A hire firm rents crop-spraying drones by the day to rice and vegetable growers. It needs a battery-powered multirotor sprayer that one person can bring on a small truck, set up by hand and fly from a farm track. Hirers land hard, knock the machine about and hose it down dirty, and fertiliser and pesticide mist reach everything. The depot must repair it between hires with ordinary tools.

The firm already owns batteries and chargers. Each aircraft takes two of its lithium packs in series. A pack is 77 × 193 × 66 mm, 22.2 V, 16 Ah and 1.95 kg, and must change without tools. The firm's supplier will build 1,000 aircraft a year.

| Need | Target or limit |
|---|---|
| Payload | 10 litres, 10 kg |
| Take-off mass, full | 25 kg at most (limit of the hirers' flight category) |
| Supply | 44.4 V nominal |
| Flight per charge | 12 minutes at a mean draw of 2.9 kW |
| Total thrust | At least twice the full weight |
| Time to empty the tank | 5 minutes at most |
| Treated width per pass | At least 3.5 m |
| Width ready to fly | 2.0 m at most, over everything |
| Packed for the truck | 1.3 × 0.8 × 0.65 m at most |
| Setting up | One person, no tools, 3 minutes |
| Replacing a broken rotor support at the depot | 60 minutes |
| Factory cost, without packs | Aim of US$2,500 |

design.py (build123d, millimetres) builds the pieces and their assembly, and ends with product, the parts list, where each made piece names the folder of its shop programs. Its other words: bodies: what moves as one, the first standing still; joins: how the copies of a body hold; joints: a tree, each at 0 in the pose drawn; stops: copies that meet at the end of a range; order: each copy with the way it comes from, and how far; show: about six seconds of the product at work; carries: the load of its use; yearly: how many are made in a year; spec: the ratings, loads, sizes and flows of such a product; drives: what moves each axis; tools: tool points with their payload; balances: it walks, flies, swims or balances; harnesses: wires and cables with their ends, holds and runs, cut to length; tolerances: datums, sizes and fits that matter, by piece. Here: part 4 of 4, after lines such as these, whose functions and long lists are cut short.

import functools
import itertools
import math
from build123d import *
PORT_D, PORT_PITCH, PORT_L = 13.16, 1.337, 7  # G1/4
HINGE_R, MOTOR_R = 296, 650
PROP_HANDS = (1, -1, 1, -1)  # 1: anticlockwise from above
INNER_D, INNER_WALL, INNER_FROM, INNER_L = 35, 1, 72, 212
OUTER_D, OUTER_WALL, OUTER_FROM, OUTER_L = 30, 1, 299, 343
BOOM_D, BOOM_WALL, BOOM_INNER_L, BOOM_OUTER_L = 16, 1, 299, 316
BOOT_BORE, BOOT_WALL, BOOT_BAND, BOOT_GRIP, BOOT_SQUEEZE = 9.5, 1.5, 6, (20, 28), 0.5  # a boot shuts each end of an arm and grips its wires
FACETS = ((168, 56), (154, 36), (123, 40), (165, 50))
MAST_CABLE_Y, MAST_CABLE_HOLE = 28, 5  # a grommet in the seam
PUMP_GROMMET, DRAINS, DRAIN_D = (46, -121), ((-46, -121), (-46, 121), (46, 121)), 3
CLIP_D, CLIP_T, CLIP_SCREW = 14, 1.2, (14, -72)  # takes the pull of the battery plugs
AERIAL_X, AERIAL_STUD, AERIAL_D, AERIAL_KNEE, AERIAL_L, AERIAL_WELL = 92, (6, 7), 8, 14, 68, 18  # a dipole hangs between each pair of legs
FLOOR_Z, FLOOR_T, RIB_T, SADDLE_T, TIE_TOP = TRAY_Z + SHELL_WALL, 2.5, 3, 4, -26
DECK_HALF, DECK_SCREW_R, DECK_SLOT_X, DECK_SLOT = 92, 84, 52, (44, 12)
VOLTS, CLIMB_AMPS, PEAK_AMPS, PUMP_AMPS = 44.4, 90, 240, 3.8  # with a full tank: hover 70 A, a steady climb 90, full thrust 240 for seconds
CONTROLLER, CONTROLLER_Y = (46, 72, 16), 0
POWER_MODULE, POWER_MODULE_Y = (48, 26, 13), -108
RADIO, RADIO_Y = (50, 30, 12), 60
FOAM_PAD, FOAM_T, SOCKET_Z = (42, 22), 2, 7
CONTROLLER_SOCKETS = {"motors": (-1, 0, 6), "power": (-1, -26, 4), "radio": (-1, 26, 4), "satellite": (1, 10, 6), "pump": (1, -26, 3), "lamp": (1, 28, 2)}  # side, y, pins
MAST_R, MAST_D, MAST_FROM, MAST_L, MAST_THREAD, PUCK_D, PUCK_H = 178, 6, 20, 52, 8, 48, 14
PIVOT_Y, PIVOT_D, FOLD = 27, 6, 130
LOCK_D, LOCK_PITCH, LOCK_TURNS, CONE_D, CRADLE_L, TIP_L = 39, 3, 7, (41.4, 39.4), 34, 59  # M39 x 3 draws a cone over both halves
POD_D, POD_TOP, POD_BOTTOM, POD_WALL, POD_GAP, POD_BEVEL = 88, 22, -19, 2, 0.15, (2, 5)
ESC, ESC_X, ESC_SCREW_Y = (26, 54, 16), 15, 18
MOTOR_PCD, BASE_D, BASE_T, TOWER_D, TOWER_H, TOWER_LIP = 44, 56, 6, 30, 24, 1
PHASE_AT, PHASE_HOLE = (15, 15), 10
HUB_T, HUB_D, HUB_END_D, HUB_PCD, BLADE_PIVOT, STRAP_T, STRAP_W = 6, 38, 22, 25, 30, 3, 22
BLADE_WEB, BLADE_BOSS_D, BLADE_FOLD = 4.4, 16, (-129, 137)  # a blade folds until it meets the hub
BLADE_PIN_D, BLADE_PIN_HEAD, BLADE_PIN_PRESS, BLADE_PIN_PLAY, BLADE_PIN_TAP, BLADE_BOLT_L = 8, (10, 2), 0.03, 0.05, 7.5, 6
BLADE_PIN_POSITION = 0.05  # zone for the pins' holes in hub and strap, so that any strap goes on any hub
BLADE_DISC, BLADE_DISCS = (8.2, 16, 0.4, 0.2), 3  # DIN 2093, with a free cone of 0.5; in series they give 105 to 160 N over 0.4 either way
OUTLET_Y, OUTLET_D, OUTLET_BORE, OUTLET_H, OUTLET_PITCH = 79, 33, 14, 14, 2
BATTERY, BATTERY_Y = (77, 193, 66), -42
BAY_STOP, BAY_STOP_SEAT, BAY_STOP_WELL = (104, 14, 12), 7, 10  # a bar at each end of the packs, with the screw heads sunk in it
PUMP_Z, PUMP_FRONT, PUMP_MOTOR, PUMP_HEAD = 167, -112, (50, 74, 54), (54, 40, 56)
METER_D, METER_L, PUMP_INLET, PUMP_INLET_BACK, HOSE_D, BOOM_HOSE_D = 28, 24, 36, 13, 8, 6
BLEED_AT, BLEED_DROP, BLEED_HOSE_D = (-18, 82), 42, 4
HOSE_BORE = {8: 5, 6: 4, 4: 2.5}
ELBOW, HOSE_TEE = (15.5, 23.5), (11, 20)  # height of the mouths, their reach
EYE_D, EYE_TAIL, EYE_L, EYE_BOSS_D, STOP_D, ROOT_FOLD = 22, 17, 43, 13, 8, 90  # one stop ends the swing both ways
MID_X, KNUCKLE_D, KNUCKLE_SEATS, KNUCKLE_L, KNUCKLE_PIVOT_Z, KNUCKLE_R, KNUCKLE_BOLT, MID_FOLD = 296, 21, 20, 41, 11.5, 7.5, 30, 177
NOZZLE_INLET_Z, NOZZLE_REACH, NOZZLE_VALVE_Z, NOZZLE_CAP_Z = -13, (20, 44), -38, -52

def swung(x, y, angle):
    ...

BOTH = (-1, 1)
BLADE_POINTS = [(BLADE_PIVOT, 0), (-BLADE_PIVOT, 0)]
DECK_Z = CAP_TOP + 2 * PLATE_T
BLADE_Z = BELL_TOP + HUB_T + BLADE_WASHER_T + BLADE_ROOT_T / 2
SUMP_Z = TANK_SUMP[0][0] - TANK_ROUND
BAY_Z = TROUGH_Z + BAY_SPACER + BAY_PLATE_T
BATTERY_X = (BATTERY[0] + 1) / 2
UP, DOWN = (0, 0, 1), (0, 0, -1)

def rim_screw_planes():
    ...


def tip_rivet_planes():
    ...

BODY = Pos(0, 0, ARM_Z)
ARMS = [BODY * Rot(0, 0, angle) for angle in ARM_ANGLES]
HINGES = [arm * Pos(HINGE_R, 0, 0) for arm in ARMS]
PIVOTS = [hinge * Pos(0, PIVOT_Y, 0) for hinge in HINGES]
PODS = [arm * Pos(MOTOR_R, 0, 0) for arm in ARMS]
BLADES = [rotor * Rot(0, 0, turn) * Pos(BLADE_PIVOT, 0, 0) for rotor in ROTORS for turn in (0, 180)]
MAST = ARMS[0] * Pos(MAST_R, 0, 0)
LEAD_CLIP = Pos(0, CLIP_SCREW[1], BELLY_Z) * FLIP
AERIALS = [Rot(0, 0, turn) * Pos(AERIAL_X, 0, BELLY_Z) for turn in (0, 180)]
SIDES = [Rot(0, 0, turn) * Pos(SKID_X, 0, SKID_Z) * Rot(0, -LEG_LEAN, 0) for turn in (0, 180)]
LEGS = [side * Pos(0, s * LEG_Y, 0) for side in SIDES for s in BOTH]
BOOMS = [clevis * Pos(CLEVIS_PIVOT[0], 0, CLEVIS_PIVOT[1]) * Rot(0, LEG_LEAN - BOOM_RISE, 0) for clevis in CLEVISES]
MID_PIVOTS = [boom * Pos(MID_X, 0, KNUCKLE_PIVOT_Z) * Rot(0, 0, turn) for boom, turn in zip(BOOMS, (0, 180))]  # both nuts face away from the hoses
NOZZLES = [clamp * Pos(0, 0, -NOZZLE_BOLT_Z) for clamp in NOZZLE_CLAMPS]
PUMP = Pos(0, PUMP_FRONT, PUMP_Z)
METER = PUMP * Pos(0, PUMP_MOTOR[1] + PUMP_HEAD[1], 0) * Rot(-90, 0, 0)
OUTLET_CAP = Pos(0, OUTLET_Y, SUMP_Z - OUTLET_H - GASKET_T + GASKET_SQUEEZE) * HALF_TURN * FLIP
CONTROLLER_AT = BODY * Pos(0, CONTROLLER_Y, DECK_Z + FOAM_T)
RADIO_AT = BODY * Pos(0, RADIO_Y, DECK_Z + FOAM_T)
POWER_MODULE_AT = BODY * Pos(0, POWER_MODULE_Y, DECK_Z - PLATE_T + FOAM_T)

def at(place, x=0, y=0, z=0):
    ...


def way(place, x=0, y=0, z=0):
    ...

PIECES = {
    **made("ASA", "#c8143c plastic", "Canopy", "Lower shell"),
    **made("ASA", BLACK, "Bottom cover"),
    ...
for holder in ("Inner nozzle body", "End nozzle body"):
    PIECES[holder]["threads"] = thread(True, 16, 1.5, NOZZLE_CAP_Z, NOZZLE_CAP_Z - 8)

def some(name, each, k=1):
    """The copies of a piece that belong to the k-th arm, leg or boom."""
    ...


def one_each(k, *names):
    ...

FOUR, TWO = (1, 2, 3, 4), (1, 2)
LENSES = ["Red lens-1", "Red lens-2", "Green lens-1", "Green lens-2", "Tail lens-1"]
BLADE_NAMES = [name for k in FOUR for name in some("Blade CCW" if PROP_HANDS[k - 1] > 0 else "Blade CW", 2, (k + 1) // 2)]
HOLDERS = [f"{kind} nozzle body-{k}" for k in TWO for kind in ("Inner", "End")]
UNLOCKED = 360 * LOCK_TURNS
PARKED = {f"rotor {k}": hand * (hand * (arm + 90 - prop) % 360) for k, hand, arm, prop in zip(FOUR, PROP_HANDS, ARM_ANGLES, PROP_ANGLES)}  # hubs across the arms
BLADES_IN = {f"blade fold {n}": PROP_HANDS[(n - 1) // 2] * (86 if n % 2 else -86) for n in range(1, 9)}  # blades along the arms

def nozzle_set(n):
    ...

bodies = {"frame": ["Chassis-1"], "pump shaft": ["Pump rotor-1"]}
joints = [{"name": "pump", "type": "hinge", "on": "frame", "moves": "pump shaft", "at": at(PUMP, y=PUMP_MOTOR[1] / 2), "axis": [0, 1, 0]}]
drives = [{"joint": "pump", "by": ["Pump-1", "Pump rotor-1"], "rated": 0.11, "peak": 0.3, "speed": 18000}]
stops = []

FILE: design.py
for k, hinge, pivot, pod in zip(FOUR, HINGES, PIVOTS, PODS):
    bodies[f"outer arm {k}"] = [*one_each(k, "Hinge tip", "Outer arm tube", "Pod top", "Pod bottom", "Speed controller", "Lamp board", "Motor base", "Stator", "Windings", "Bearing spacer"),
                                LENSES[k - 1], *some("Tip rivet", 2, k), *some("Hinge bush", 2, k), *some("Pod screw", 5, k), *some("Controller screw", 2, k),
                                *some("Lamp screw", 2, k), *some("Motor screw", 4, k), *some("Bearing outer ring", 2, k), *some("Friction washer", 2, k),
                                *one_each(k, "Preload spring", "Pod boot"), f"Wire guide-{2 * k}"]
    bodies[f"sleeve {k}"] = one_each(k, "Lock sleeve", "Sleeve drag ring")
    bodies[f"bell {k}"] = [*one_each(k, "Bell cap", "Magnet ring", "Motor shaft", "Shaft spacer", "Shaft washer", "Shaft screw", "Propeller hub", "Hub strap"), *some("Bearing inner ring", 2, k),
                           *some("Hub screw", 4, k), *some("Blade washer", 4, k), *some("Blade pin", 2, k), *some("Blade disc spring", 2 * BLADE_DISCS, k), *some("Blade bolt", 2, k)]
    joints += [{"name": f"fold {k}", "type": "hinge", "on": "frame", "moves": f"outer arm {k}", "at": at(pivot), "axis": UP, "range": [0, FOLD],
                "after": {**PARKED, **BLADES_IN, f"lock {k}": UNLOCKED}, "holds_by": [f"Friction washer-{2 * k}", f"Hinge root-{k}"]},
               {"name": f"lock {k}", "type": "screw", "on": f"outer arm {k}", "moves": f"sleeve {k}", "at": at(hinge, CRADLE_L), "axis": way(hinge, 1), "pitch": LOCK_PITCH, "range": [0, UNLOCKED],
                "comes_out": True, "holds_by": one_each(k, "Sleeve drag ring", "Outer arm tube")},
               {"name": f"rotor {k}", "type": "hinge", "on": f"outer arm {k}", "moves": f"bell {k}", "at": at(pod, z=POD_TOP + TOWER_H / 2), "axis": UP}]
    drives.append({"joint": f"rotor {k}", "by": one_each(k, "Stator", "Magnet ring"), "rated": 3.4, "peak": 6, "speed": 27000})
    stops += [{"joint": f"fold {k}", "at": angle, "between": one_each(k, "Hinge tip", "Hinge root")} for angle in (0, FOLD)]
for n, (name, blade) in enumerate(zip(BLADE_NAMES, BLADES), 1):
    bodies[f"blade {n}"] = [name]
    joints.append({"name": f"blade fold {n}", "type": "hinge", "on": f"bell {(n + 1) // 2}", "moves": f"blade {n}", "at": at(blade, z=BLADE_Z), "axis": [0, 0, PROP_HANDS[(n - 1) // 2]],
                   "range": BLADE_FOLD, "holds_by": [f"Blade washer-{2 * n}", name]})
for k, boom, middle in zip(TWO, BOOMS, MID_PIVOTS):
    bodies[f"inner boom {k}"] = [*one_each(k, "Boom eye", "Inner boom tube", "Middle pivot screw", "Middle pivot nut", "Middle shim"), *some("Middle disc spring", 2, k),
                                 *one_each(2 * k - 1, "Boom knuckle", "Knuckle bolt", "Knuckle nut"), *nozzle_set(2 * k - 1)]
    bodies[f"outer boom {k}"] = [*one_each(k, "Outer boom tube", "Boom plug"), *one_each(2 * k, "Boom knuckle", "Knuckle bolt", "Knuckle nut"), *nozzle_set(2 * k)]
    joints += [{"name": f"boom root {k}", "type": "hinge", "on": "frame", "moves": f"inner boom {k}", "at": at(boom), "axis": way(boom, y=-1), "range": [0, ROOT_FOLD],
                "holds_by": one_each(k, "Boom clevis", "Boom eye")},
               {"name": f"boom middle {k}", "type": "hinge", "on": f"inner boom {k}", "moves": f"outer boom {k}", "at": at(middle), "axis": way(boom, y=-1), "range": [0, MID_FOLD],
                "holds_by": some("Boom knuckle", 2, k)}]
    stops += [{"joint": f"boom root {k}", "at": angle, "between": one_each(k, "Boom eye", "Boom stop")} for angle in (0, ROOT_FOLD)]
    stops.append({"joint": f"boom middle {k}", "at": 0, "between": some("Boom knuckle", 2, k)})

# Inserts are knurled and melted in; bushes have the interference of their tolerance class; foot pads stretch onto the skids: all "press"
# The tank's necks are spin-welded, the straps close with hook and loop, and the flat pads and the hatch gasket are self-adhesive: "weld", "tie" and "glue"
joins = [*[[name, "Chassis-1", "press"] for name in some("Clamp nut", 16) + some("Belly insert", 13)],
         *[[name, "Lower shell-1", "press"] for name in some("Canopy insert", 4)],
         *[[name, "Tank-1", "press"] for name in some("Bay insert", 6) + some("Keel insert", 4)],
         *[[name, "Ring plate-1", "press"] for name in some("Deck nut", 4)],
         *[[f"Foam pad-{k}", name, "glue"] for k, pair in zip(FOUR, [("Deck-1", "Flight controller-1")] * 2 + [("Deck-1", "Radio receiver-1"), ("Ring plate-1", "Power module-1")]) for name in pair],
         *[[name, "Battery plate-1", "glue"] for name in some("Foam pad", 4, 2)],
         ["Hatch gasket-1", "Bottom cover-1", "glue"], ["Thermal pad-1", "Heat sink-1", "glue"], ["Heat sink-1", "Lower shell-1", "glue"],  # the sink is bedded in sealant
         ["Mast foot-1", "Inner arm tube-1", "clamp"], ["Mast-1", "Mast foot-1", "glue"],
         ["Filler neck-1", "Tank-1", "weld"], ["Outlet neck-1", "Tank-1", "weld"],
         *[[f"Battery strap-{k}", name, "tie"] for k in TWO for name in ("Battery-1", "Battery-2", "Battery plate-1")],
         *[[*one_each(k, "Boom plug", "Outer boom tube"), "press"] for k in TWO],
         *[[fitting, f"{tube} boom tube-{k}", "glue"] for k in TWO for fitting, tube in zip([f"Boom eye-{k}", *some("Boom knuckle", 2, k)], ("Inner", "Inner", "Outer"))]]
for k in FOUR:
    joins += [[*one_each(k, *pair), how] for *pair, how in (("Hinge root", "Inner arm tube", "glue"), ("Hinge tip", "Outer arm tube", "glue"), ("Stator", "Motor base", "glue"),
                                                            ("Magnet ring", "Bell cap", "glue"), ("Motor shaft", "Bell cap", "press"), ("Tank clamp", "Leg", "clamp"), ("Leg saddle", "Leg", "clamp"),
                                                            ("Cap insert", "Arm cap", "press"), ("Body boot", "Inner arm tube", "press"), ("Pod boot", "Outer arm tube", "press"))]
    joins += [[name, f"{seat}-{k}", how] for piece, seat, how in (("Hinge bush", "Hinge tip", "press"), ("Friction washer", "Hinge tip", "glue"), ("Blade pin", "Propeller hub", "press"))
              for name in some(piece, 2, k)]
    joins += [[f"Bearing outer ring-{2 * k - 1}", f"Motor base-{k}", "glue"], *[[*pair, "glue"] for pair in zip(some("Wire guide", 2, k), one_each(k, "Hinge root", "Outer arm tube"))]]
    joins += [[f"{name}-{k}", f"Skid-{(k + 1) // 2}", "press"] for name in ("Foot pad", "Skid plug")]
for piece, each, seat, seats in (("Shaft screw", 1, "Motor shaft", FOUR), ("Blade bolt", 1, "Blade pin", range(1, 9)), ("Hub screw", 4, "Bell cap", FOUR), ("Motor screw", 4, "Motor base", FOUR),
                                 ("Pod screw", 5, "Pod top", FOUR), ("Controller screw", 2, "Speed controller", FOUR), ("Saddle screw", 4, "Boom plate", TWO),
                                 ("Clevis screw", 2, "Boom plate", TWO), ("Pump screw", 4, "Pump plate", (1,)), ("Mast", 1, "Satellite receiver", (1,))):
    joins += [[name, f"{seat}-{k}", "glue"] for k in seats for name in some(piece, each, k)]


# ---- Order of assembly
def put(names, side=None, travel=40, **more):
    return {"put": [names] if isinstance(names, str) else names, **({"from": side, "travel": travel} if side else {}), **more}


def group(name, *steps):
    return {"group": name, "steps": list(steps)}


def bolted(screws, nuts, head_side):
    return [put(screws, head_side, 45), put(nuts, [-v for v in head_side], 15)]


def lamp_steps(k):
    return [put(f"Lamp board-{k}", DOWN), put(LENSES[k - 1], DOWN), put(some("Lamp screw", 2, k), DOWN)]


def arm_steps(k):
    hinge = HINGES[k - 1]
    out, side = way(hinge, 1), way(hinge, y=1)
    return [
        group(f"bell {k}", put(f"Bell cap-{k}"), put(f"Motor shaft-{k}", UP), put(f"Magnet ring-{k}", DOWN)),
        group(f"motor {k}", put(f"Motor base-{k}"), put(one_each(2 * k - 1, "Bearing outer ring", "Bearing inner ring"), DOWN), put(one_each(k, "Stator", "Windings"), UP), put(f"@bell {k}", UP),
              *[put(name, DOWN) for name in one_each(k, "Shaft spacer", "Bearing spacer", "Preload spring")], put(one_each(2 * k, "Bearing outer ring", "Bearing inner ring"), DOWN),
              put(f"Shaft washer-{k}", DOWN), put(f"Shaft screw-{k}", DOWN), put(f"Pod top-{k}", DOWN), put(some("Motor screw", 4, k), DOWN)),
        group(f"pod bottom {k}", put(f"Pod bottom-{k}"), put(f"Speed controller-{k}", UP), put(some("Controller screw", 2, k), DOWN), *lamp_steps(k)),
        group(f"outer arm {k}", put(f"Hinge tip-{k}"), *[put(name, end) for piece in ("Hinge bush", "Friction washer") for name, end in zip(some(piece, 2, k), (UP, DOWN))],
              put(f"Outer arm tube-{k}", out, 70), *[put(name, way(hinge * plane.location, z=1)) for name, plane in zip(some("Tip rivet", 2, k), tip_rivet_planes())],
              put(f"Wire guide-{2 * k}", way(hinge, -1), 70)),
        group(f"sleeve {k}", put(f"Lock sleeve-{k}"), put(f"Sleeve drag ring-{k}", out)),
        group(f"arm {k}", put(f"Inner arm tube-{k}"), *[put("Mast foot-1", out, 120)] * (k == 1), put(f"Arm seal-{k}", way(hinge, -1), 100), put(f"Hinge root-{k}", out, 60),
              put(some("Root rivet", 2, 2 * k - 1), way(hinge, y=-1)), put(some("Root rivet", 2, 2 * k), side), put(f"Wire guide-{2 * k - 1}", out, 95),
              put(f"@outer arm {k}", out, 60), put(f"Pin washer-{k}", UP), *[put(name, UP) for name in reversed(some("Hinge disc spring", 2, k))],
              put(f"Hinge pin-{k}", UP, 65), put(f"Nut washer-{k}", DOWN), put(f"Hinge nut-{k}", DOWN),
              put(f"@sleeve {k}", out, OUTER_L), put(f"Body boot-{k}", way(hinge, -1)), put(f"Pod boot-{k}", out),
              put(f"@pod bottom {k}", DOWN), put(f"@motor {k}", UP), put(some("Pod screw", 5, k), DOWN)),
        group(f"cap {k}", put(f"Arm cap-{k}"), put(f"Cap insert-{k}", UP)),
        put(f"@arm {k}", UP, 70), put(f"@cap {k}", UP), put(f"Arm locating screw-{k}", UP), put(some("Cap washer", 2, k), UP), put(some("Arm clamp screw", 2, k), UP, 45)]


def propeller_steps(k):
    washers, discs = some("Blade washer", 4, k), some("Blade disc spring", 2 * BLADE_DISCS, k)
    return [group(f"hub {k}", put(f"Propeller hub-{k}"), put(some("Blade pin", 2, k), DOWN)),
            *[put(names, UP) for names in (f"@hub {k}", some("Hub screw", 4, k), washers[0::2], BLADE_NAMES[2 * k - 2:2 * k], washers[1::2], f"Hub strap-{k}",
                                           *(discs[n::BLADE_DISCS] for n in range(BLADE_DISCS)), some("Blade bolt", 2, k))]]


def gear_steps(k):
    side = SIDES[k - 1]
    down, out, ends = way(side, z=-1), way(side, 1), [(2 * k - 1, way(side, y=-1)), (2 * k, way(side, y=1))]
    steps, skid_steps = [], [put(f"Skid-{k}")]
    for n, end in ends:
        steps += [put(f"Leg-{n}", down, 60), *bolted(f"Leg bolt-{n}", f"Leg nut-{n}", end),
                  put(f"Tank clamp-{n}", down, 320), *bolted(f"Pinch screw-{n}", f"Pinch nut-{n}", end)]
        skid_steps += [put(f"Skid tee-{n}", end, 200), *bolted(f"Tee bolt-{2 * n - 1}", f"Tee nut-{2 * n - 1}", out), put(f"Foot pad-{n}", end, 160), put(f"Skid plug-{n}", end)]
    return [*steps, group(f"skid {k}", *skid_steps), put(f"@skid {k}", down, 50), *[step for n, _ in ends for step in bolted(f"Tee bolt-{2 * n}", f"Tee nut-{2 * n}", out)]]


def boom_steps(k):
    boom, side = BOOMS[k - 1], SIDES[k - 1]
    out, back, left, right = way(boom, 1), way(boom, -1), way(boom, y=1), way(boom, y=-1)

    def nozzle_steps(n):
        return [put(f"Nozzle clamp-{2 * n - 1}", left), put(HOLDERS[n - 1], right), put(f"Nozzle clamp-{2 * n}", right),
                *bolted(some("Nozzle screw", 2, n), some("Nozzle nut", 2, n), right), put(f"Nozzle tip-{n}", way(boom, z=-1))]

    inner, outer = 2 * k - 1, 2 * k
    return [
        group(f"bracket {k}", put(f"Boom plate-{k}"), put(f"Boom clevis-{k}", way(side, 1)), put(some("Clevis screw", 2, k), way(side, 1), 55),
              put(f"Boom stop-{k}", way(side, z=-1)), *bolted(f"Stop screw-{k}", f"Stop nut-{k}", right)),
        put(f"@bracket {k}", way(side, 1)), put(some("Leg saddle", 2, k), way(side, -1)), put(some("Saddle screw", 4, k), way(side, -1)),
        group(f"outer boom {k}", put(f"Outer boom tube-{k}"), put(f"Boom knuckle-{outer}", back), *bolted(f"Knuckle bolt-{outer}", f"Knuckle nut-{outer}", right),
              put(f"Boom plug-{k}", out), *nozzle_steps(outer)),
        group(f"boom {k}", put(f"Inner boom tube-{k}"), put(f"Boom eye-{k}", back, 50), put(f"Boom knuckle-{inner}", out), *bolted(f"Knuckle bolt-{inner}", f"Knuckle nut-{inner}", left),
              *nozzle_steps(inner), put(f"@outer boom {k}", out), put(f"Middle pivot screw-{k}", [0, 1, 0]),
              *[put(name, [0, -1, 0]) for name in (f"Middle shim-{k}", *some("Middle disc spring", 2, k), f"Middle pivot nut-{k}")]),
        put(f"@boom {k}", out, 50), *bolted(f"Root pivot screw-{k}", f"Root pivot nut-{k}", right)]


def round_the_rim(name):
    return [put(f"{name}-{k}", list(plane.z_dir)) for k, plane in zip(FOUR, rim_screw_planes())]


order = [
    put("Chassis-1"), put(some("Clamp nut", 16), DOWN, 50), put(some("Belly insert", 13), DOWN), put("Power board-1", UP, 60), put(some("Power board screw", 4), UP, 60),
    group("tray", put("Lower shell-1"), *round_the_rim("Canopy insert"), put("Grommet-3", DOWN), put("Heat sink-1", DOWN), put("Thermal pad-1", UP, 70),
          put("Pump controller board-1", UP, 70), put(some("Pump board screw", 4), UP, 70), *lamp_steps(5), put(some("Aerial", 2), DOWN), put(some("Aerial nut", 2), UP, 70)),
    put("@tray", DOWN, 70), put(some("Leg socket", 4), DOWN), put(some("Socket screw", 12), DOWN, 70),
    group("cover", put("Bottom cover-1"), put("Hatch gasket-1", UP), put(some("Grommet", 2), DOWN)), put("@cover", DOWN), put(some("Cover screw", 4), DOWN),
    put("Lead clip-1", DOWN), put("Clip washer-1", DOWN), put("Clip screw-1", DOWN),  # the clip is first sprung round the leads
    *gear_steps(1), *gear_steps(2),
    group("pump", put(["Pump-1", "Pump rotor-1"]), *[put(some("Pump mount", 4)[k::2], [s, 0, 0]) for k, s in enumerate(BOTH)],
          put(some("Pump sleeve", 4), UP), put("Flow meter-1", [0, 1, 0]), put("Hose tee-1", [0, 1, 0])),
    group("tank", put("Tank-1"), put("Filler neck-1", UP), put("Outlet neck-1", DOWN), put(some("Bay insert", 6), UP), put(some("Keel insert", 4), DOWN), put(some("Tank sleeve", 4), UP),
          group("bay", put("Battery plate-1"), put(some("Foam pad", 4, 2), UP), put(some("Battery strap", 2), in_place="threaded")),
          put(some("Bay spacer", 6), UP), put("@bay", UP, 60), put(some("Battery stop", 2), UP), put(some("Battery stop washer", 4) + some("Bay washer", 2), UP),
          put(some("Battery stop screw", 4) + some("Bay screw", 2), UP),
          put("Pump plate-1", DOWN), put(some("Keel washer", 4), DOWN), put(some("Keel screw", 4), DOWN), put("@pump", DOWN, 60), put(some("Pump washer", 4), DOWN, 60), put(some("Pump screw", 4), DOWN, 70),
          put("Outlet gasket-1", DOWN), put("Outlet cap-1", DOWN), put("Outlet elbow-1", DOWN), put("Strainer-1", UP, 60), put("Lid gasket-1", UP), put("Tank lid-1", UP)),
    put(some("Tank nut", 2), [-1, 0, 0]), put(some("Tank nut", 2, 2), [1, 0, 0]),
    put("@tank", DOWN, 380), put(some("Tank washer", 4), DOWN), put(some("Tank bolt", 4), DOWN, 50),
    *[step for k in FOUR for step in arm_steps(k)],
    group("ring", put("Ring plate-1"), put(some("Deck nut", 4), DOWN)), put("@ring", UP), put(some("Arm clamp screw", 8, 2), UP, 45),
    put("Deck-1", UP), put(some("Deck screw", 4), UP), put(some("Foam pad", 4), UP), put(["Flight controller-1", "Radio receiver-1", "Power module-1"], UP),
    put("Mast-1", UP), *bolted("Mast screw-1", "Mast nut-1", UP), put("Satellite receiver-1", UP), put("Mast grommet-1", UP),
    *boom_steps(1), *boom_steps(2),
    put("Canopy-1", UP, 70), *round_the_rim("Canopy screw"),
    *[step for k in FOUR for step in propeller_steps(k)],
    put(some("Battery", 2), path=[[0, 0, BAY_STOP[2]], [0, -260, 0]]),  # over the front stop, with the straps open
]

# ---- Wiring and hoses
# VBAT    two 6S packs in series, 44.4 V, 35 to 70 A in hover,   "Main lead" to the power board; its two plugs are the only isolation. Only the speed controllers
#         90 A in a climb, 240 A for seconds                     limit the current; a fuse or a cut-off in the packs would drop the aircraft. Ten seconds at
#                                                                240 A warm the lead by 15 K. The charger watches each cell by "Balance 1" and "Balance 2"
#         each arm up to 18 A in hover, 60 A for seconds         "Arm 1" to "Arm 4" with the throttle pairs, "Phases" on to the motors (sensorless, no brakes)
# VAUX    VBAT through a 1 A fuse                                "Power module feed"
# +5V     power module, 3 A                                      "Controller supply"; the flight controller feeds radio, satellite receiver and tail lamp
# VLAMP   5 V output of each speed controller, 0.14 A            "Lamp 1" to "Lamp 4"
# VPUMP   VBAT through a 3 A fuse                                "Pump feed"; the pump controller makes +12V, 5 A, for "Pump lead", which also reads the flow meter
# Stop    a radio command, by "Aerial 1" or "Aerial 2", disarms the rotors by "Throttles" and the pump by "Pump signal"
ORIGIN = Location()


def end(copy, by, place, spot, out, row=None, **more):
    return {"on": copy, "by": by, "at": at(place, *spot), "out": way(place, *out), **({"row": way(place, *row)} if row else {}), **more}


def on_board(copy, ref, **more):
    return {"board": copy, "ref": ref, **more}


def on_controller(name):
    side, y, pins = CONTROLLER_SOCKETS[name]
    return end("Flight controller-1", f"JST GH {pins}", CONTROLLER_AT, (side * CONTROLLER[0] / 2, y, SOCKET_Z), (side, 0, 0), (0, 1, 0), keyed="label and length")


def battery_plug(spot, out, mates, **more):
    # A resistor in the tip of the 7 mm contact charges the capacitors without a spark
    return {"by": "AS150", "at": spot, "out": out, "mates": mates, **more}


def pump_plug(name, half, mates):
    """One half of a sealed pair beside the pump, at which pump, flow meter and tank come off."""
    kind, pitch, spot, out = {"pump": ("Superseal 2", 6, (66, 40, 8), (1, -0.1, 0.2)), "meter": ("M8 3", 1.5, (52, 88, 4), (0.7, -1, 0.15))}[name]
    return {"by": kind, "at": at(PUMP, *spot), "out": way(PUMP, *(half * v for v in out)), "row": way(PUMP, -out[1], out[0]), "pitch": pitch, "mates": mates}


def hold(place, spot, along, **by):
    return {**by, "at": at(place, *spot), "along": way(place, *along)}


def taped(copy, spot, along):
    return hold(BODY, spot, along, by="tape", on=copy)


def led(place, *spots):
    return [at(place, *spot) for spot in spots]


def lead(name, after, a, b, run, wires, cover=None, **holds):
    """A harness of one run. Wires: net, pin at a, pin at b, size and colour, amps."""
    via = ["a", *run, "b"]
    return {"name": name, "after": after, "ends": {"a": a, "b": b}, "holds": holds, "runs": [{"via": via, "cover": cover} if cover else via],
            "wires": [[net, f"a.{p}", f"b.{q}", size, amps] for net, p, q, size, amps in wires]}


def signals(*nets):
    colours = iter(("white", "yellow", "green", "blue"))
    return [(net, pin, pin, "AWG28 " + ({"GND": "black", "+5V": "red"}.get(net) or next(colours)), 0.6 if net in ("GND", "+5V") else 0.01) for pin, net in enumerate(nets, 1)]


def hose(name, d, a, b, run, **holds):
    return {"name": name, "ends": {"a": a, "b": b}, "holds": holds, "runs": [["a", *run, "b"]],
            "cables": [{"kind": f"white PU hose {d}x{HOSE_BORE[d]}", "d": d, "from": "a", "to": "b"}]}


def lamp_wires(net):
    return [(net, 1, 1, "AWG26 red", 0.14), ("GND", 2, 2, "AWG26 black", 0.14)]


PDB, PUMP_PCB, ARM_AMPS = "Power board-1", "Pump controller board-1", 25
BOOT_HOLD = sum(BOOT_GRIP) / 2
ESC_FACE, ESC_TOP = ESC_X - ESC[0] / 2, POD_BOTTOM + POD_WALL + ESC[2]
harnesses = []
for k, arm, pod in zip(FOUR, ARMS, PODS):
    esc = f"Speed controller-{k}"
    harnesses += [
        {"name": f"Arm {k}", "after": f"@arm {k}",
         "ends": {**{name: on_board(PDB, f"J{n}{k}", keyed="reaches its own socket only", fitted_in_place=True) for n, name in zip(TWO, ("power", "throttle"))},
                  "esc": end(esc, "lead", pod, (ESC_FACE, 0, -5), (-1, 0, 0), (0, 1, 0), pitch=4.7)},
         "holds": {"body": hold(arm, (INNER_FROM + BOOT_HOLD, 0, 0), (1, 0, 0), by=f"Body boot-{k}"),
                   "pod": hold(arm, (OUTER_FROM + OUTER_L - BOOT_HOLD, 0, 0), (1, 0, 0), by=f"Pod boot-{k}")},
         "runs": [["power", 74, "body"], {"via": ["throttle", 72, "body"], "cover": "twisted"},
                  {"via": ["body", 572, at(arm, HINGE_R), "pod"], "cover": "braid"}, ["pod", 36, "esc"]],
         "wires": [["VBAT", "power.2", "esc.2", "AWG12 red silicone", ARM_AMPS], ["GND", "power.1", "esc.3", "AWG12 black silicone", ARM_AMPS],
                   [f"THR{k}", "throttle.1", "esc.1", "AWG26 white silicone", 0.01], ["GND", "throttle.2", "esc.4", "AWG26 black silicone", 0.01]]},
        lead(f"Phases {k}", f"@pod bottom {k}", end(esc, "solder", pod, (ESC_X, -24, ESC_TOP + 2), (0, 1, 0.1), (1, 0, 0), pitch=6),
             end(f"Stator-{k}", "lead", pod, (*PHASE_AT, POD_TOP + BASE_T), DOWN,
                 pins={str(n): at(pod * Pos(*PHASE_AT, POD_TOP + BASE_T), *swung(2.2, 0, 120 * n)) for n in (1, 2, 3)}),
             [80], [(f"{phase}{k}", n, n, f"AWG14 {colour} silicone", ARM_AMPS) for n, phase, colour in ((1, "U", "blue"), (2, "V", "yellow"), (3, "W", "orange"))]),
        lead(f"Lamp {k}", f"Lamp board-{k}", end(esc, "lead", pod, (ESC_FACE, -11, -14.5), (-1, 0, 0), (0, 1, 0), pitch=1.2), on_board(f"Lamp board-{k}", "J1", out=UP),
             [30], lamp_wires("VLAMP>+5V"))]

METER_WIRES = ((1, "FLOW", "yellow"), (2, "+5V", "red"), (3, "GND", "black"))
BATTERY_FRONT = BATTERY_Y - BATTERY[1] / 2
BATTERY_PLUGS = (((-108, -142, 363), (-0.85, 0.5, 0)), ((90, -165, 356), (0.8, 0.2, 0.55)))  # where each pair hangs, and the way the aircraft's half leaves
harnesses += [
    *[lead(f"Battery {k}", f"Battery-{k}", end(f"Battery-{k}", "lead", ORIGIN, (s * 14, BATTERY_FRONT, BAY_Z + 44), (0, -1, 0), UP, pitch=8),
           battery_plug(spot, [-v for v in out], f"Main lead.pack {k}"), [90],
           [(plus, 1, 1, "AWG6 red silicone", CLIMB_AMPS), (minus, 2, 2, "AWG6 black silicone", CLIMB_AMPS)])
      for k, s, (spot, out), plus, minus in zip(TWO, BOTH, BATTERY_PLUGS, ("VBAT", "MID"), ("MID", "GND"))],
    *[lead(f"Balance {k}", f"Battery-{k}", end(f"Battery-{k}", "lead", ORIGIN, (s * BATTERY_X, BATTERY_FRONT, BAY_Z + 60), (0, -1, 0), (1, 0, 0), pitch=2.5),
           {"by": "open", "at": [s * BATTERY_X, BATTERY_FRONT - 30, BAY_Z + 60], "out": [0, 1, 0], "row": [1, 0, 0], "pitch": 2.5}, [31],  # its JST XH 7 plug goes to the charger
           [(f"CELL{k}{pin}", pin, pin, f"AWG22 {'red' if pin == 7 else 'black'} silicone", 1) for pin in range(1, 8)]) for k, s in zip(TWO, BOTH)],
    {"name": "Main lead", "after": "@cover",
     "ends": {"plus": on_board(PDB, "J1", out=DOWN, after=PDB), "minus": on_board(PDB, "J2", out=DOWN, after=PDB),
              **{f"pack {k}": battery_plug(spot, out, f"Battery {k}.b", fitted_in_place=True, after=f"Battery-{k}", keyed="either pack fits either plug")
                 for k, (spot, out) in zip(TWO, BATTERY_PLUGS)}},
     "holds": {"clip": hold(LEAD_CLIP, (0, 0, CLIP_D / 2 + CLIP_T), (0, 1, 0), by="Lead clip-1", after="Clip screw-1"),
               "pair": hold(LEAD_CLIP, (0, -18, CLIP_D / 2 + 3), (0, 1, -0.2)), "fork": hold(LEAD_CLIP, (0, 18, CLIP_D / 2 + 3), (0, 1, 0.2))},
     "runs": [["plus", 78, "pair"], ["minus", 78, "pair"], ["pair", 18.2, "clip", 18.2, "fork"],
              ["fork", 202, [-50, -118, 410], [-125, -108, 405], "pack 1"], ["fork", 190, [34, -120, 406], [105, -135, 412], "pack 2"]],
     "wires": [["VBAT", "plus.1", "pack 1.1", "AWG6 red silicone", CLIMB_AMPS], ["MID", "pack 1.2", "pack 2.1", "AWG6 black silicone", CLIMB_AMPS],
               ["GND", "minus.1", "pack 2.2", "AWG6 black silicone", CLIMB_AMPS]]},
    lead("Power module feed", "Power module-1", on_board(PDB, "J4", after="@ring", keyed="length"),
         end("Power module-1", "lead", POWER_MODULE_AT, (POWER_MODULE[0] / 2, 0, SOCKET_Z), (1, 0, 0), (0, 1, 0), pitch=3),
         [80, at(BODY, DECK_SLOT_X, -14, 24), "tape", 80], [("VAUX", 2, 1, "AWG22 red silicone", 0.4), ("GND", 1, 2, "AWG22 black silicone", 0.4)],
         tape=taped("Deck-1", (50, -44, DECK_Z + 1.8), (0, -1, 0))),
    lead("Controller supply", "Power module-1", end("Power module-1", "JST GH 4", POWER_MODULE_AT, (-POWER_MODULE[0] / 2, 0, SOCKET_Z), (-1, 0, 0), (0, 1, 0)),
         on_controller("power"), [100, at(BODY, -42, -66, 29)], signals("+5V", "+5V", "SENSE", "GND"), "twisted"),
    lead("Radio link", "Radio receiver-1", end("Radio receiver-1", "JST GH 4", RADIO_AT, (-RADIO[0] / 2, 0, SOCKET_Z), (-1, 0, 0), (0, 1, 0)),
         on_controller("radio"), [45], signals("+5V", "COMMAND", "TELEMETRY", "GND"), "twisted"),
    *[{"name": f"Aerial {k}", "after": "Radio receiver-1",
       "ends": {"a": end("Radio receiver-1", "U.FL", RADIO_AT, (s * 20, -8, RADIO[2]), UP, exit=[s, 0, 0], keyed="either aerial fits either socket"),
                "b": end(f"Aerial-{k}", "lead", place, (0, 0, AERIAL_STUD[1]), UP)},
       "holds": {"tape": taped("Deck-1", (s * 57, 33, DECK_Z + 0.8), (0, -1, 0))},
       "runs": [["a", 50, "tape", 105, *led(BODY, (s * 55, 14, 23), (s * 74, 4, 8)), "b"]], "cables": [{"kind": "coax", "d": 1.1, "from": "a", "to": "b"}]}
      for k, s, place in zip(TWO, (1, -1), AERIALS)],
    lead("Throttles", "Flight controller-1", on_board(PDB, "J3", after="@ring"), on_controller("motors"), [90, at(BODY, -DECK_SLOT_X, 0, 22)],
         signals("GND", "THR3", "THR4", "THR1", "THR2", "GND"), "twisted"),
    lead("Pump feed", "@tray", on_board(PDB, "J5", keyed="length"), on_board(PUMP_PCB, "J1"), [135, at(BODY, -8, -72, 8)],
         [("VPUMP", 2, 2, "AWG20 red silicone", 1.2), ("GND", 1, 1, "AWG20 black silicone", 1.2)]),
    lead("Pump signal", "Flight controller-1", on_controller("pump"), on_board(PUMP_PCB, "J3"), [48, "tape", 154, *led(BODY, (52, -108, 27), (30, -136, 14))],
         signals("PULSE", "GND", "FLOW"), "twisted", tape=taped("Deck-1", (33, -63, DECK_Z + 1), (0, -1, 0))),
    lead("Tail lamp", "Flight controller-1", on_controller("lamp"), on_board("Lamp board-5", "J1", out=UP, after="Lamp board-5"),
         [42, "tape", 145, *led(BODY, (20, 112, 27), (10, 124, 0))], lamp_wires("+5V"), "twisted", tape=taped("Deck-1", (33, 62, DECK_Z + 1.1), (0, 1, 0))),
    {"name": "Satellite", "after": "Satellite receiver-1",
     "ends": {"a": end("Satellite receiver-1", "lead", MAST, (9, 5, MAST_FROM + MAST_L), DOWN), "b": on_controller("satellite")},
     "holds": {"tie": hold(MAST, (0, MAST_D / 2 + 1.6, 45.5), (-0.5, 0, -1), tie="Mast-1"), "tape": taped("Deck-1", (50, 42, DECK_Z + 1.5), (0, -1, 0))},
     "runs": [["a", 28.5, "tie", 190, *led(ARMS[0], (MAST_R - 8, 22, 16), (FACETS[1][0], MAST_CABLE_Y, 0)), *led(BODY, (70, 124, 8), (50, 114, 26)), "tape", 46, "b"]],
     "cables": [{"kind": "6x0.05 screened data cable", "d": 2.6, "from": "a", "to": "b", "amps": 0.1}]},
    {"name": "Pump lead", "after": "@tank",
     "ends": {"drive": on_board(PUMP_PCB, "J2", fitted_in_place=True), "count": on_board(PUMP_PCB, "J4", fitted_in_place=True),
              "pump": pump_plug("pump", 1, "Pump tail.b"), "meter": pump_plug("meter", 1, "Meter tail.b")},
     "holds": {"bay": hold(BODY, (*PUMP_GROMMET, FLOOR_Z + 22), DOWN),
               "high": hold(LEGS[0], (-4, -14, 372), DOWN, tie="Leg-1"), "low": hold(LEGS[0], (10, -10.5, 266), DOWN, tie="Leg-1"),
               "fork": hold(PUMP, (112, 27, 33), (-1, 0, -0.5))},
     "runs": [["drive", 32, "bay"], ["count", 70, "bay"], {"via": ["bay", 170, "high", 120, "low", 115, [143, -85, 222], "fork"], "cover": "braid"},
              ["fork", 38, "pump"], ["fork", 68, "meter"]],
     "wires": [["+12V", "drive.2", "pump.1", "AWG18 red silicone", PUMP_AMPS], ["PUMP_LOW", "drive.1", "pump.2", "AWG18 black silicone", PUMP_AMPS],
               *[[net, f"count.{n}", f"meter.{n}", f"AWG26 {colour}", 0.02] for n, net, colour in METER_WIRES]]},
    lead("Pump tail", "@pump", end("Pump-1", "lead", PUMP, (PUMP_MOTOR[0] / 2, 42, 4), (1, 0, 0), (0, 1, 0), pitch=3), pump_plug("pump", -1, "Pump lead.pump"), [23],
         [("+12V", 1, 1, "AWG18 red silicone", PUMP_AMPS), ("PUMP_LOW", 2, 2, "AWG18 black silicone", PUMP_AMPS)]),
    lead("Meter tail", "@pump", end("Flow meter-1", "lead", METER, (METER_D / 2, 0, METER_L / 2), (1, 0, 0), (0, 0, 1), pitch=1.5), pump_plug("meter", -1, "Pump lead.meter"), [29],
         [(net, n, n, f"AWG26 {colour}", 0.02) for n, net, colour in METER_WIRES]),
    hose("Suction hose", HOSE_D, end("Outlet elbow-1", "fitting", OUTLET_CAP, (ELBOW[1], 0, PORT_L + 1 + ELBOW[0]), (1, 0, 0)),
         end("Pump-1", "fitting", PUMP, (-PUMP_INLET, PUMP_MOTOR[1] + PUMP_HEAD[1] - PUMP_INLET_BACK, 0), (-1, 0, 0)), [150]),
    hose("Bleed hose", BLEED_HOSE_D, end("Pump-1", "fitting", PUMP, (*BLEED_AT, -BLEED_DROP), DOWN), {"by": "open", "at": [-78, -30, 40], "out": [0.65, 0, 0.76]}, [108])]
for k, side, boom in zip(TWO, (1, -1), BOOMS):
    inner, outer, beside = NOZZLES[2 * k - 2], NOZZLES[2 * k - 1], swung(0, -(BOOM_D + BOOM_HOSE_D) / 2 - 0.2, side * 45)
    harnesses += [
        hose(f"Feed hose {k}", BOOM_HOSE_D, end("Hose tee-1", "fitting", METER, (side * HOSE_TEE[1], 0, METER_L + HOSE_TEE[0]), (side, 0, 0)),
             end(HOLDERS[2 * k - 2], "fitting", inner, (-NOZZLE_REACH[0], 0, NOZZLE_INLET_Z), (-1, 0, 0)), [205, "high", 66, "low", 194],
             high=hold(LEGS[k], (-13.3, 0, 208), DOWN, tie=f"Leg-{k + 1}"), low=hold(LEGS[k], (0, -side * 13.3, 145), (0.6, 0, -1), tie=f"Leg-{k + 1}")),
        hose(f"Boom hose {k}", BOOM_HOSE_D, end(HOLDERS[2 * k - 2], "fitting", inner, (NOZZLE_REACH[1], 0, NOZZLE_INLET_Z), (1, 0, 0)),
             end(HOLDERS[2 * k - 1], "fitting", outer, (-NOZZLE_REACH[1], 0, NOZZLE_INLET_Z), (-1, 0, 0)), [150, "tie", 354, at(boom, MID_X, side * 24, -16), at(boom, 440, side * 16, -64)],
             tie=hold(boom, (232.5, *beside), (1, side * 0.1, 0), tie=f"Inner boom tube-{k}"))]


def running(turns):
    return {"pump": 360 * turns, **{f"rotor {k}": hand * 360 * turns for k, hand in zip(FOUR, PROP_HANDS)}}


spraying = running(6)
parked = {name: spraying[name] + angle for name, angle in PARKED.items()}
released = {**BLADES_IN, **{f"lock {k}": UNLOCKED for k in FOUR}, **{f"boom root {k}": 50 for k in TWO}}
booms_folded = {f"boom {joint} {k}": angle for k in TWO for joint, angle in (("root", 12), ("middle", 165))}
arms_folded = {f"fold {k}": FOLD for k in FOUR}

product = {
    "name": "Four-rotor 10-litre crop-spraying drone",
    "yearly": 1000,
    "pieces": PIECES,
    "bodies": bodies,
    "joins": joins,
    "joints": joints,
    "stops": stops,
    "drives": drives,
    "tools": [{"on": "Tank-1", "at": [0, 45, 268], "payload_kg": 10}],
    "balances": True,
    "carries": [{"on": ["Tank-1"], "newtons": 100}],
    "tolerances": {name: {"features": [{"at": [x, y, STRAP_T / 2], "d": BLADE_PIN_D, "position": BLADE_PIN_POSITION} for x, y in BLADE_POINTS]} for name in ("Propeller hub", "Hub strap")},
    "harnesses": harnesses,
    "order": order,
    "show": [{"light": True, "seconds": 0.2}, {"move": spraying, "seconds": 3, "steady": True}, {"move": parked, "seconds": 0.4}, {"move": released, "seconds": 0.7},
             {"move": booms_folded, "seconds": 0.7}, {"move": arms_folded, "seconds": 1}, {"move": dict.fromkeys(arms_folded, 0), "seconds": 0.7},
             {"move": dict.fromkeys([*released, *booms_folded], 0), "seconds": 0.7}],
    "spec": {"grams": 14500,
             "volts": VOLTS, "watts": 2900, "run_hours": 0.2,
             "loads": [{"on": f"Propeller hub-{k}", "newtons": 140, "way": UP} for k in FOUR],  # full thrust
             "flows": [{"of": "water", "in": [0, OUTLET_Y, SUMP_Z], "out": at(OUTLET_CAP, ELBOW[1] - 2, 0, PORT_L + 1 + ELBOW[0]), "bore": 5},
                       *({"of": "water", "bar": 3, "in": at(PUMP, 2 - PUMP_INLET, PUMP_MOTOR[1] + PUMP_HEAD[1] - PUMP_INLET_BACK),
                          "out": at(nozzle, z=NOZZLE_CAP_Z - 15), "bore": 3} for nozzle in NOZZLES[1::2])]},
}
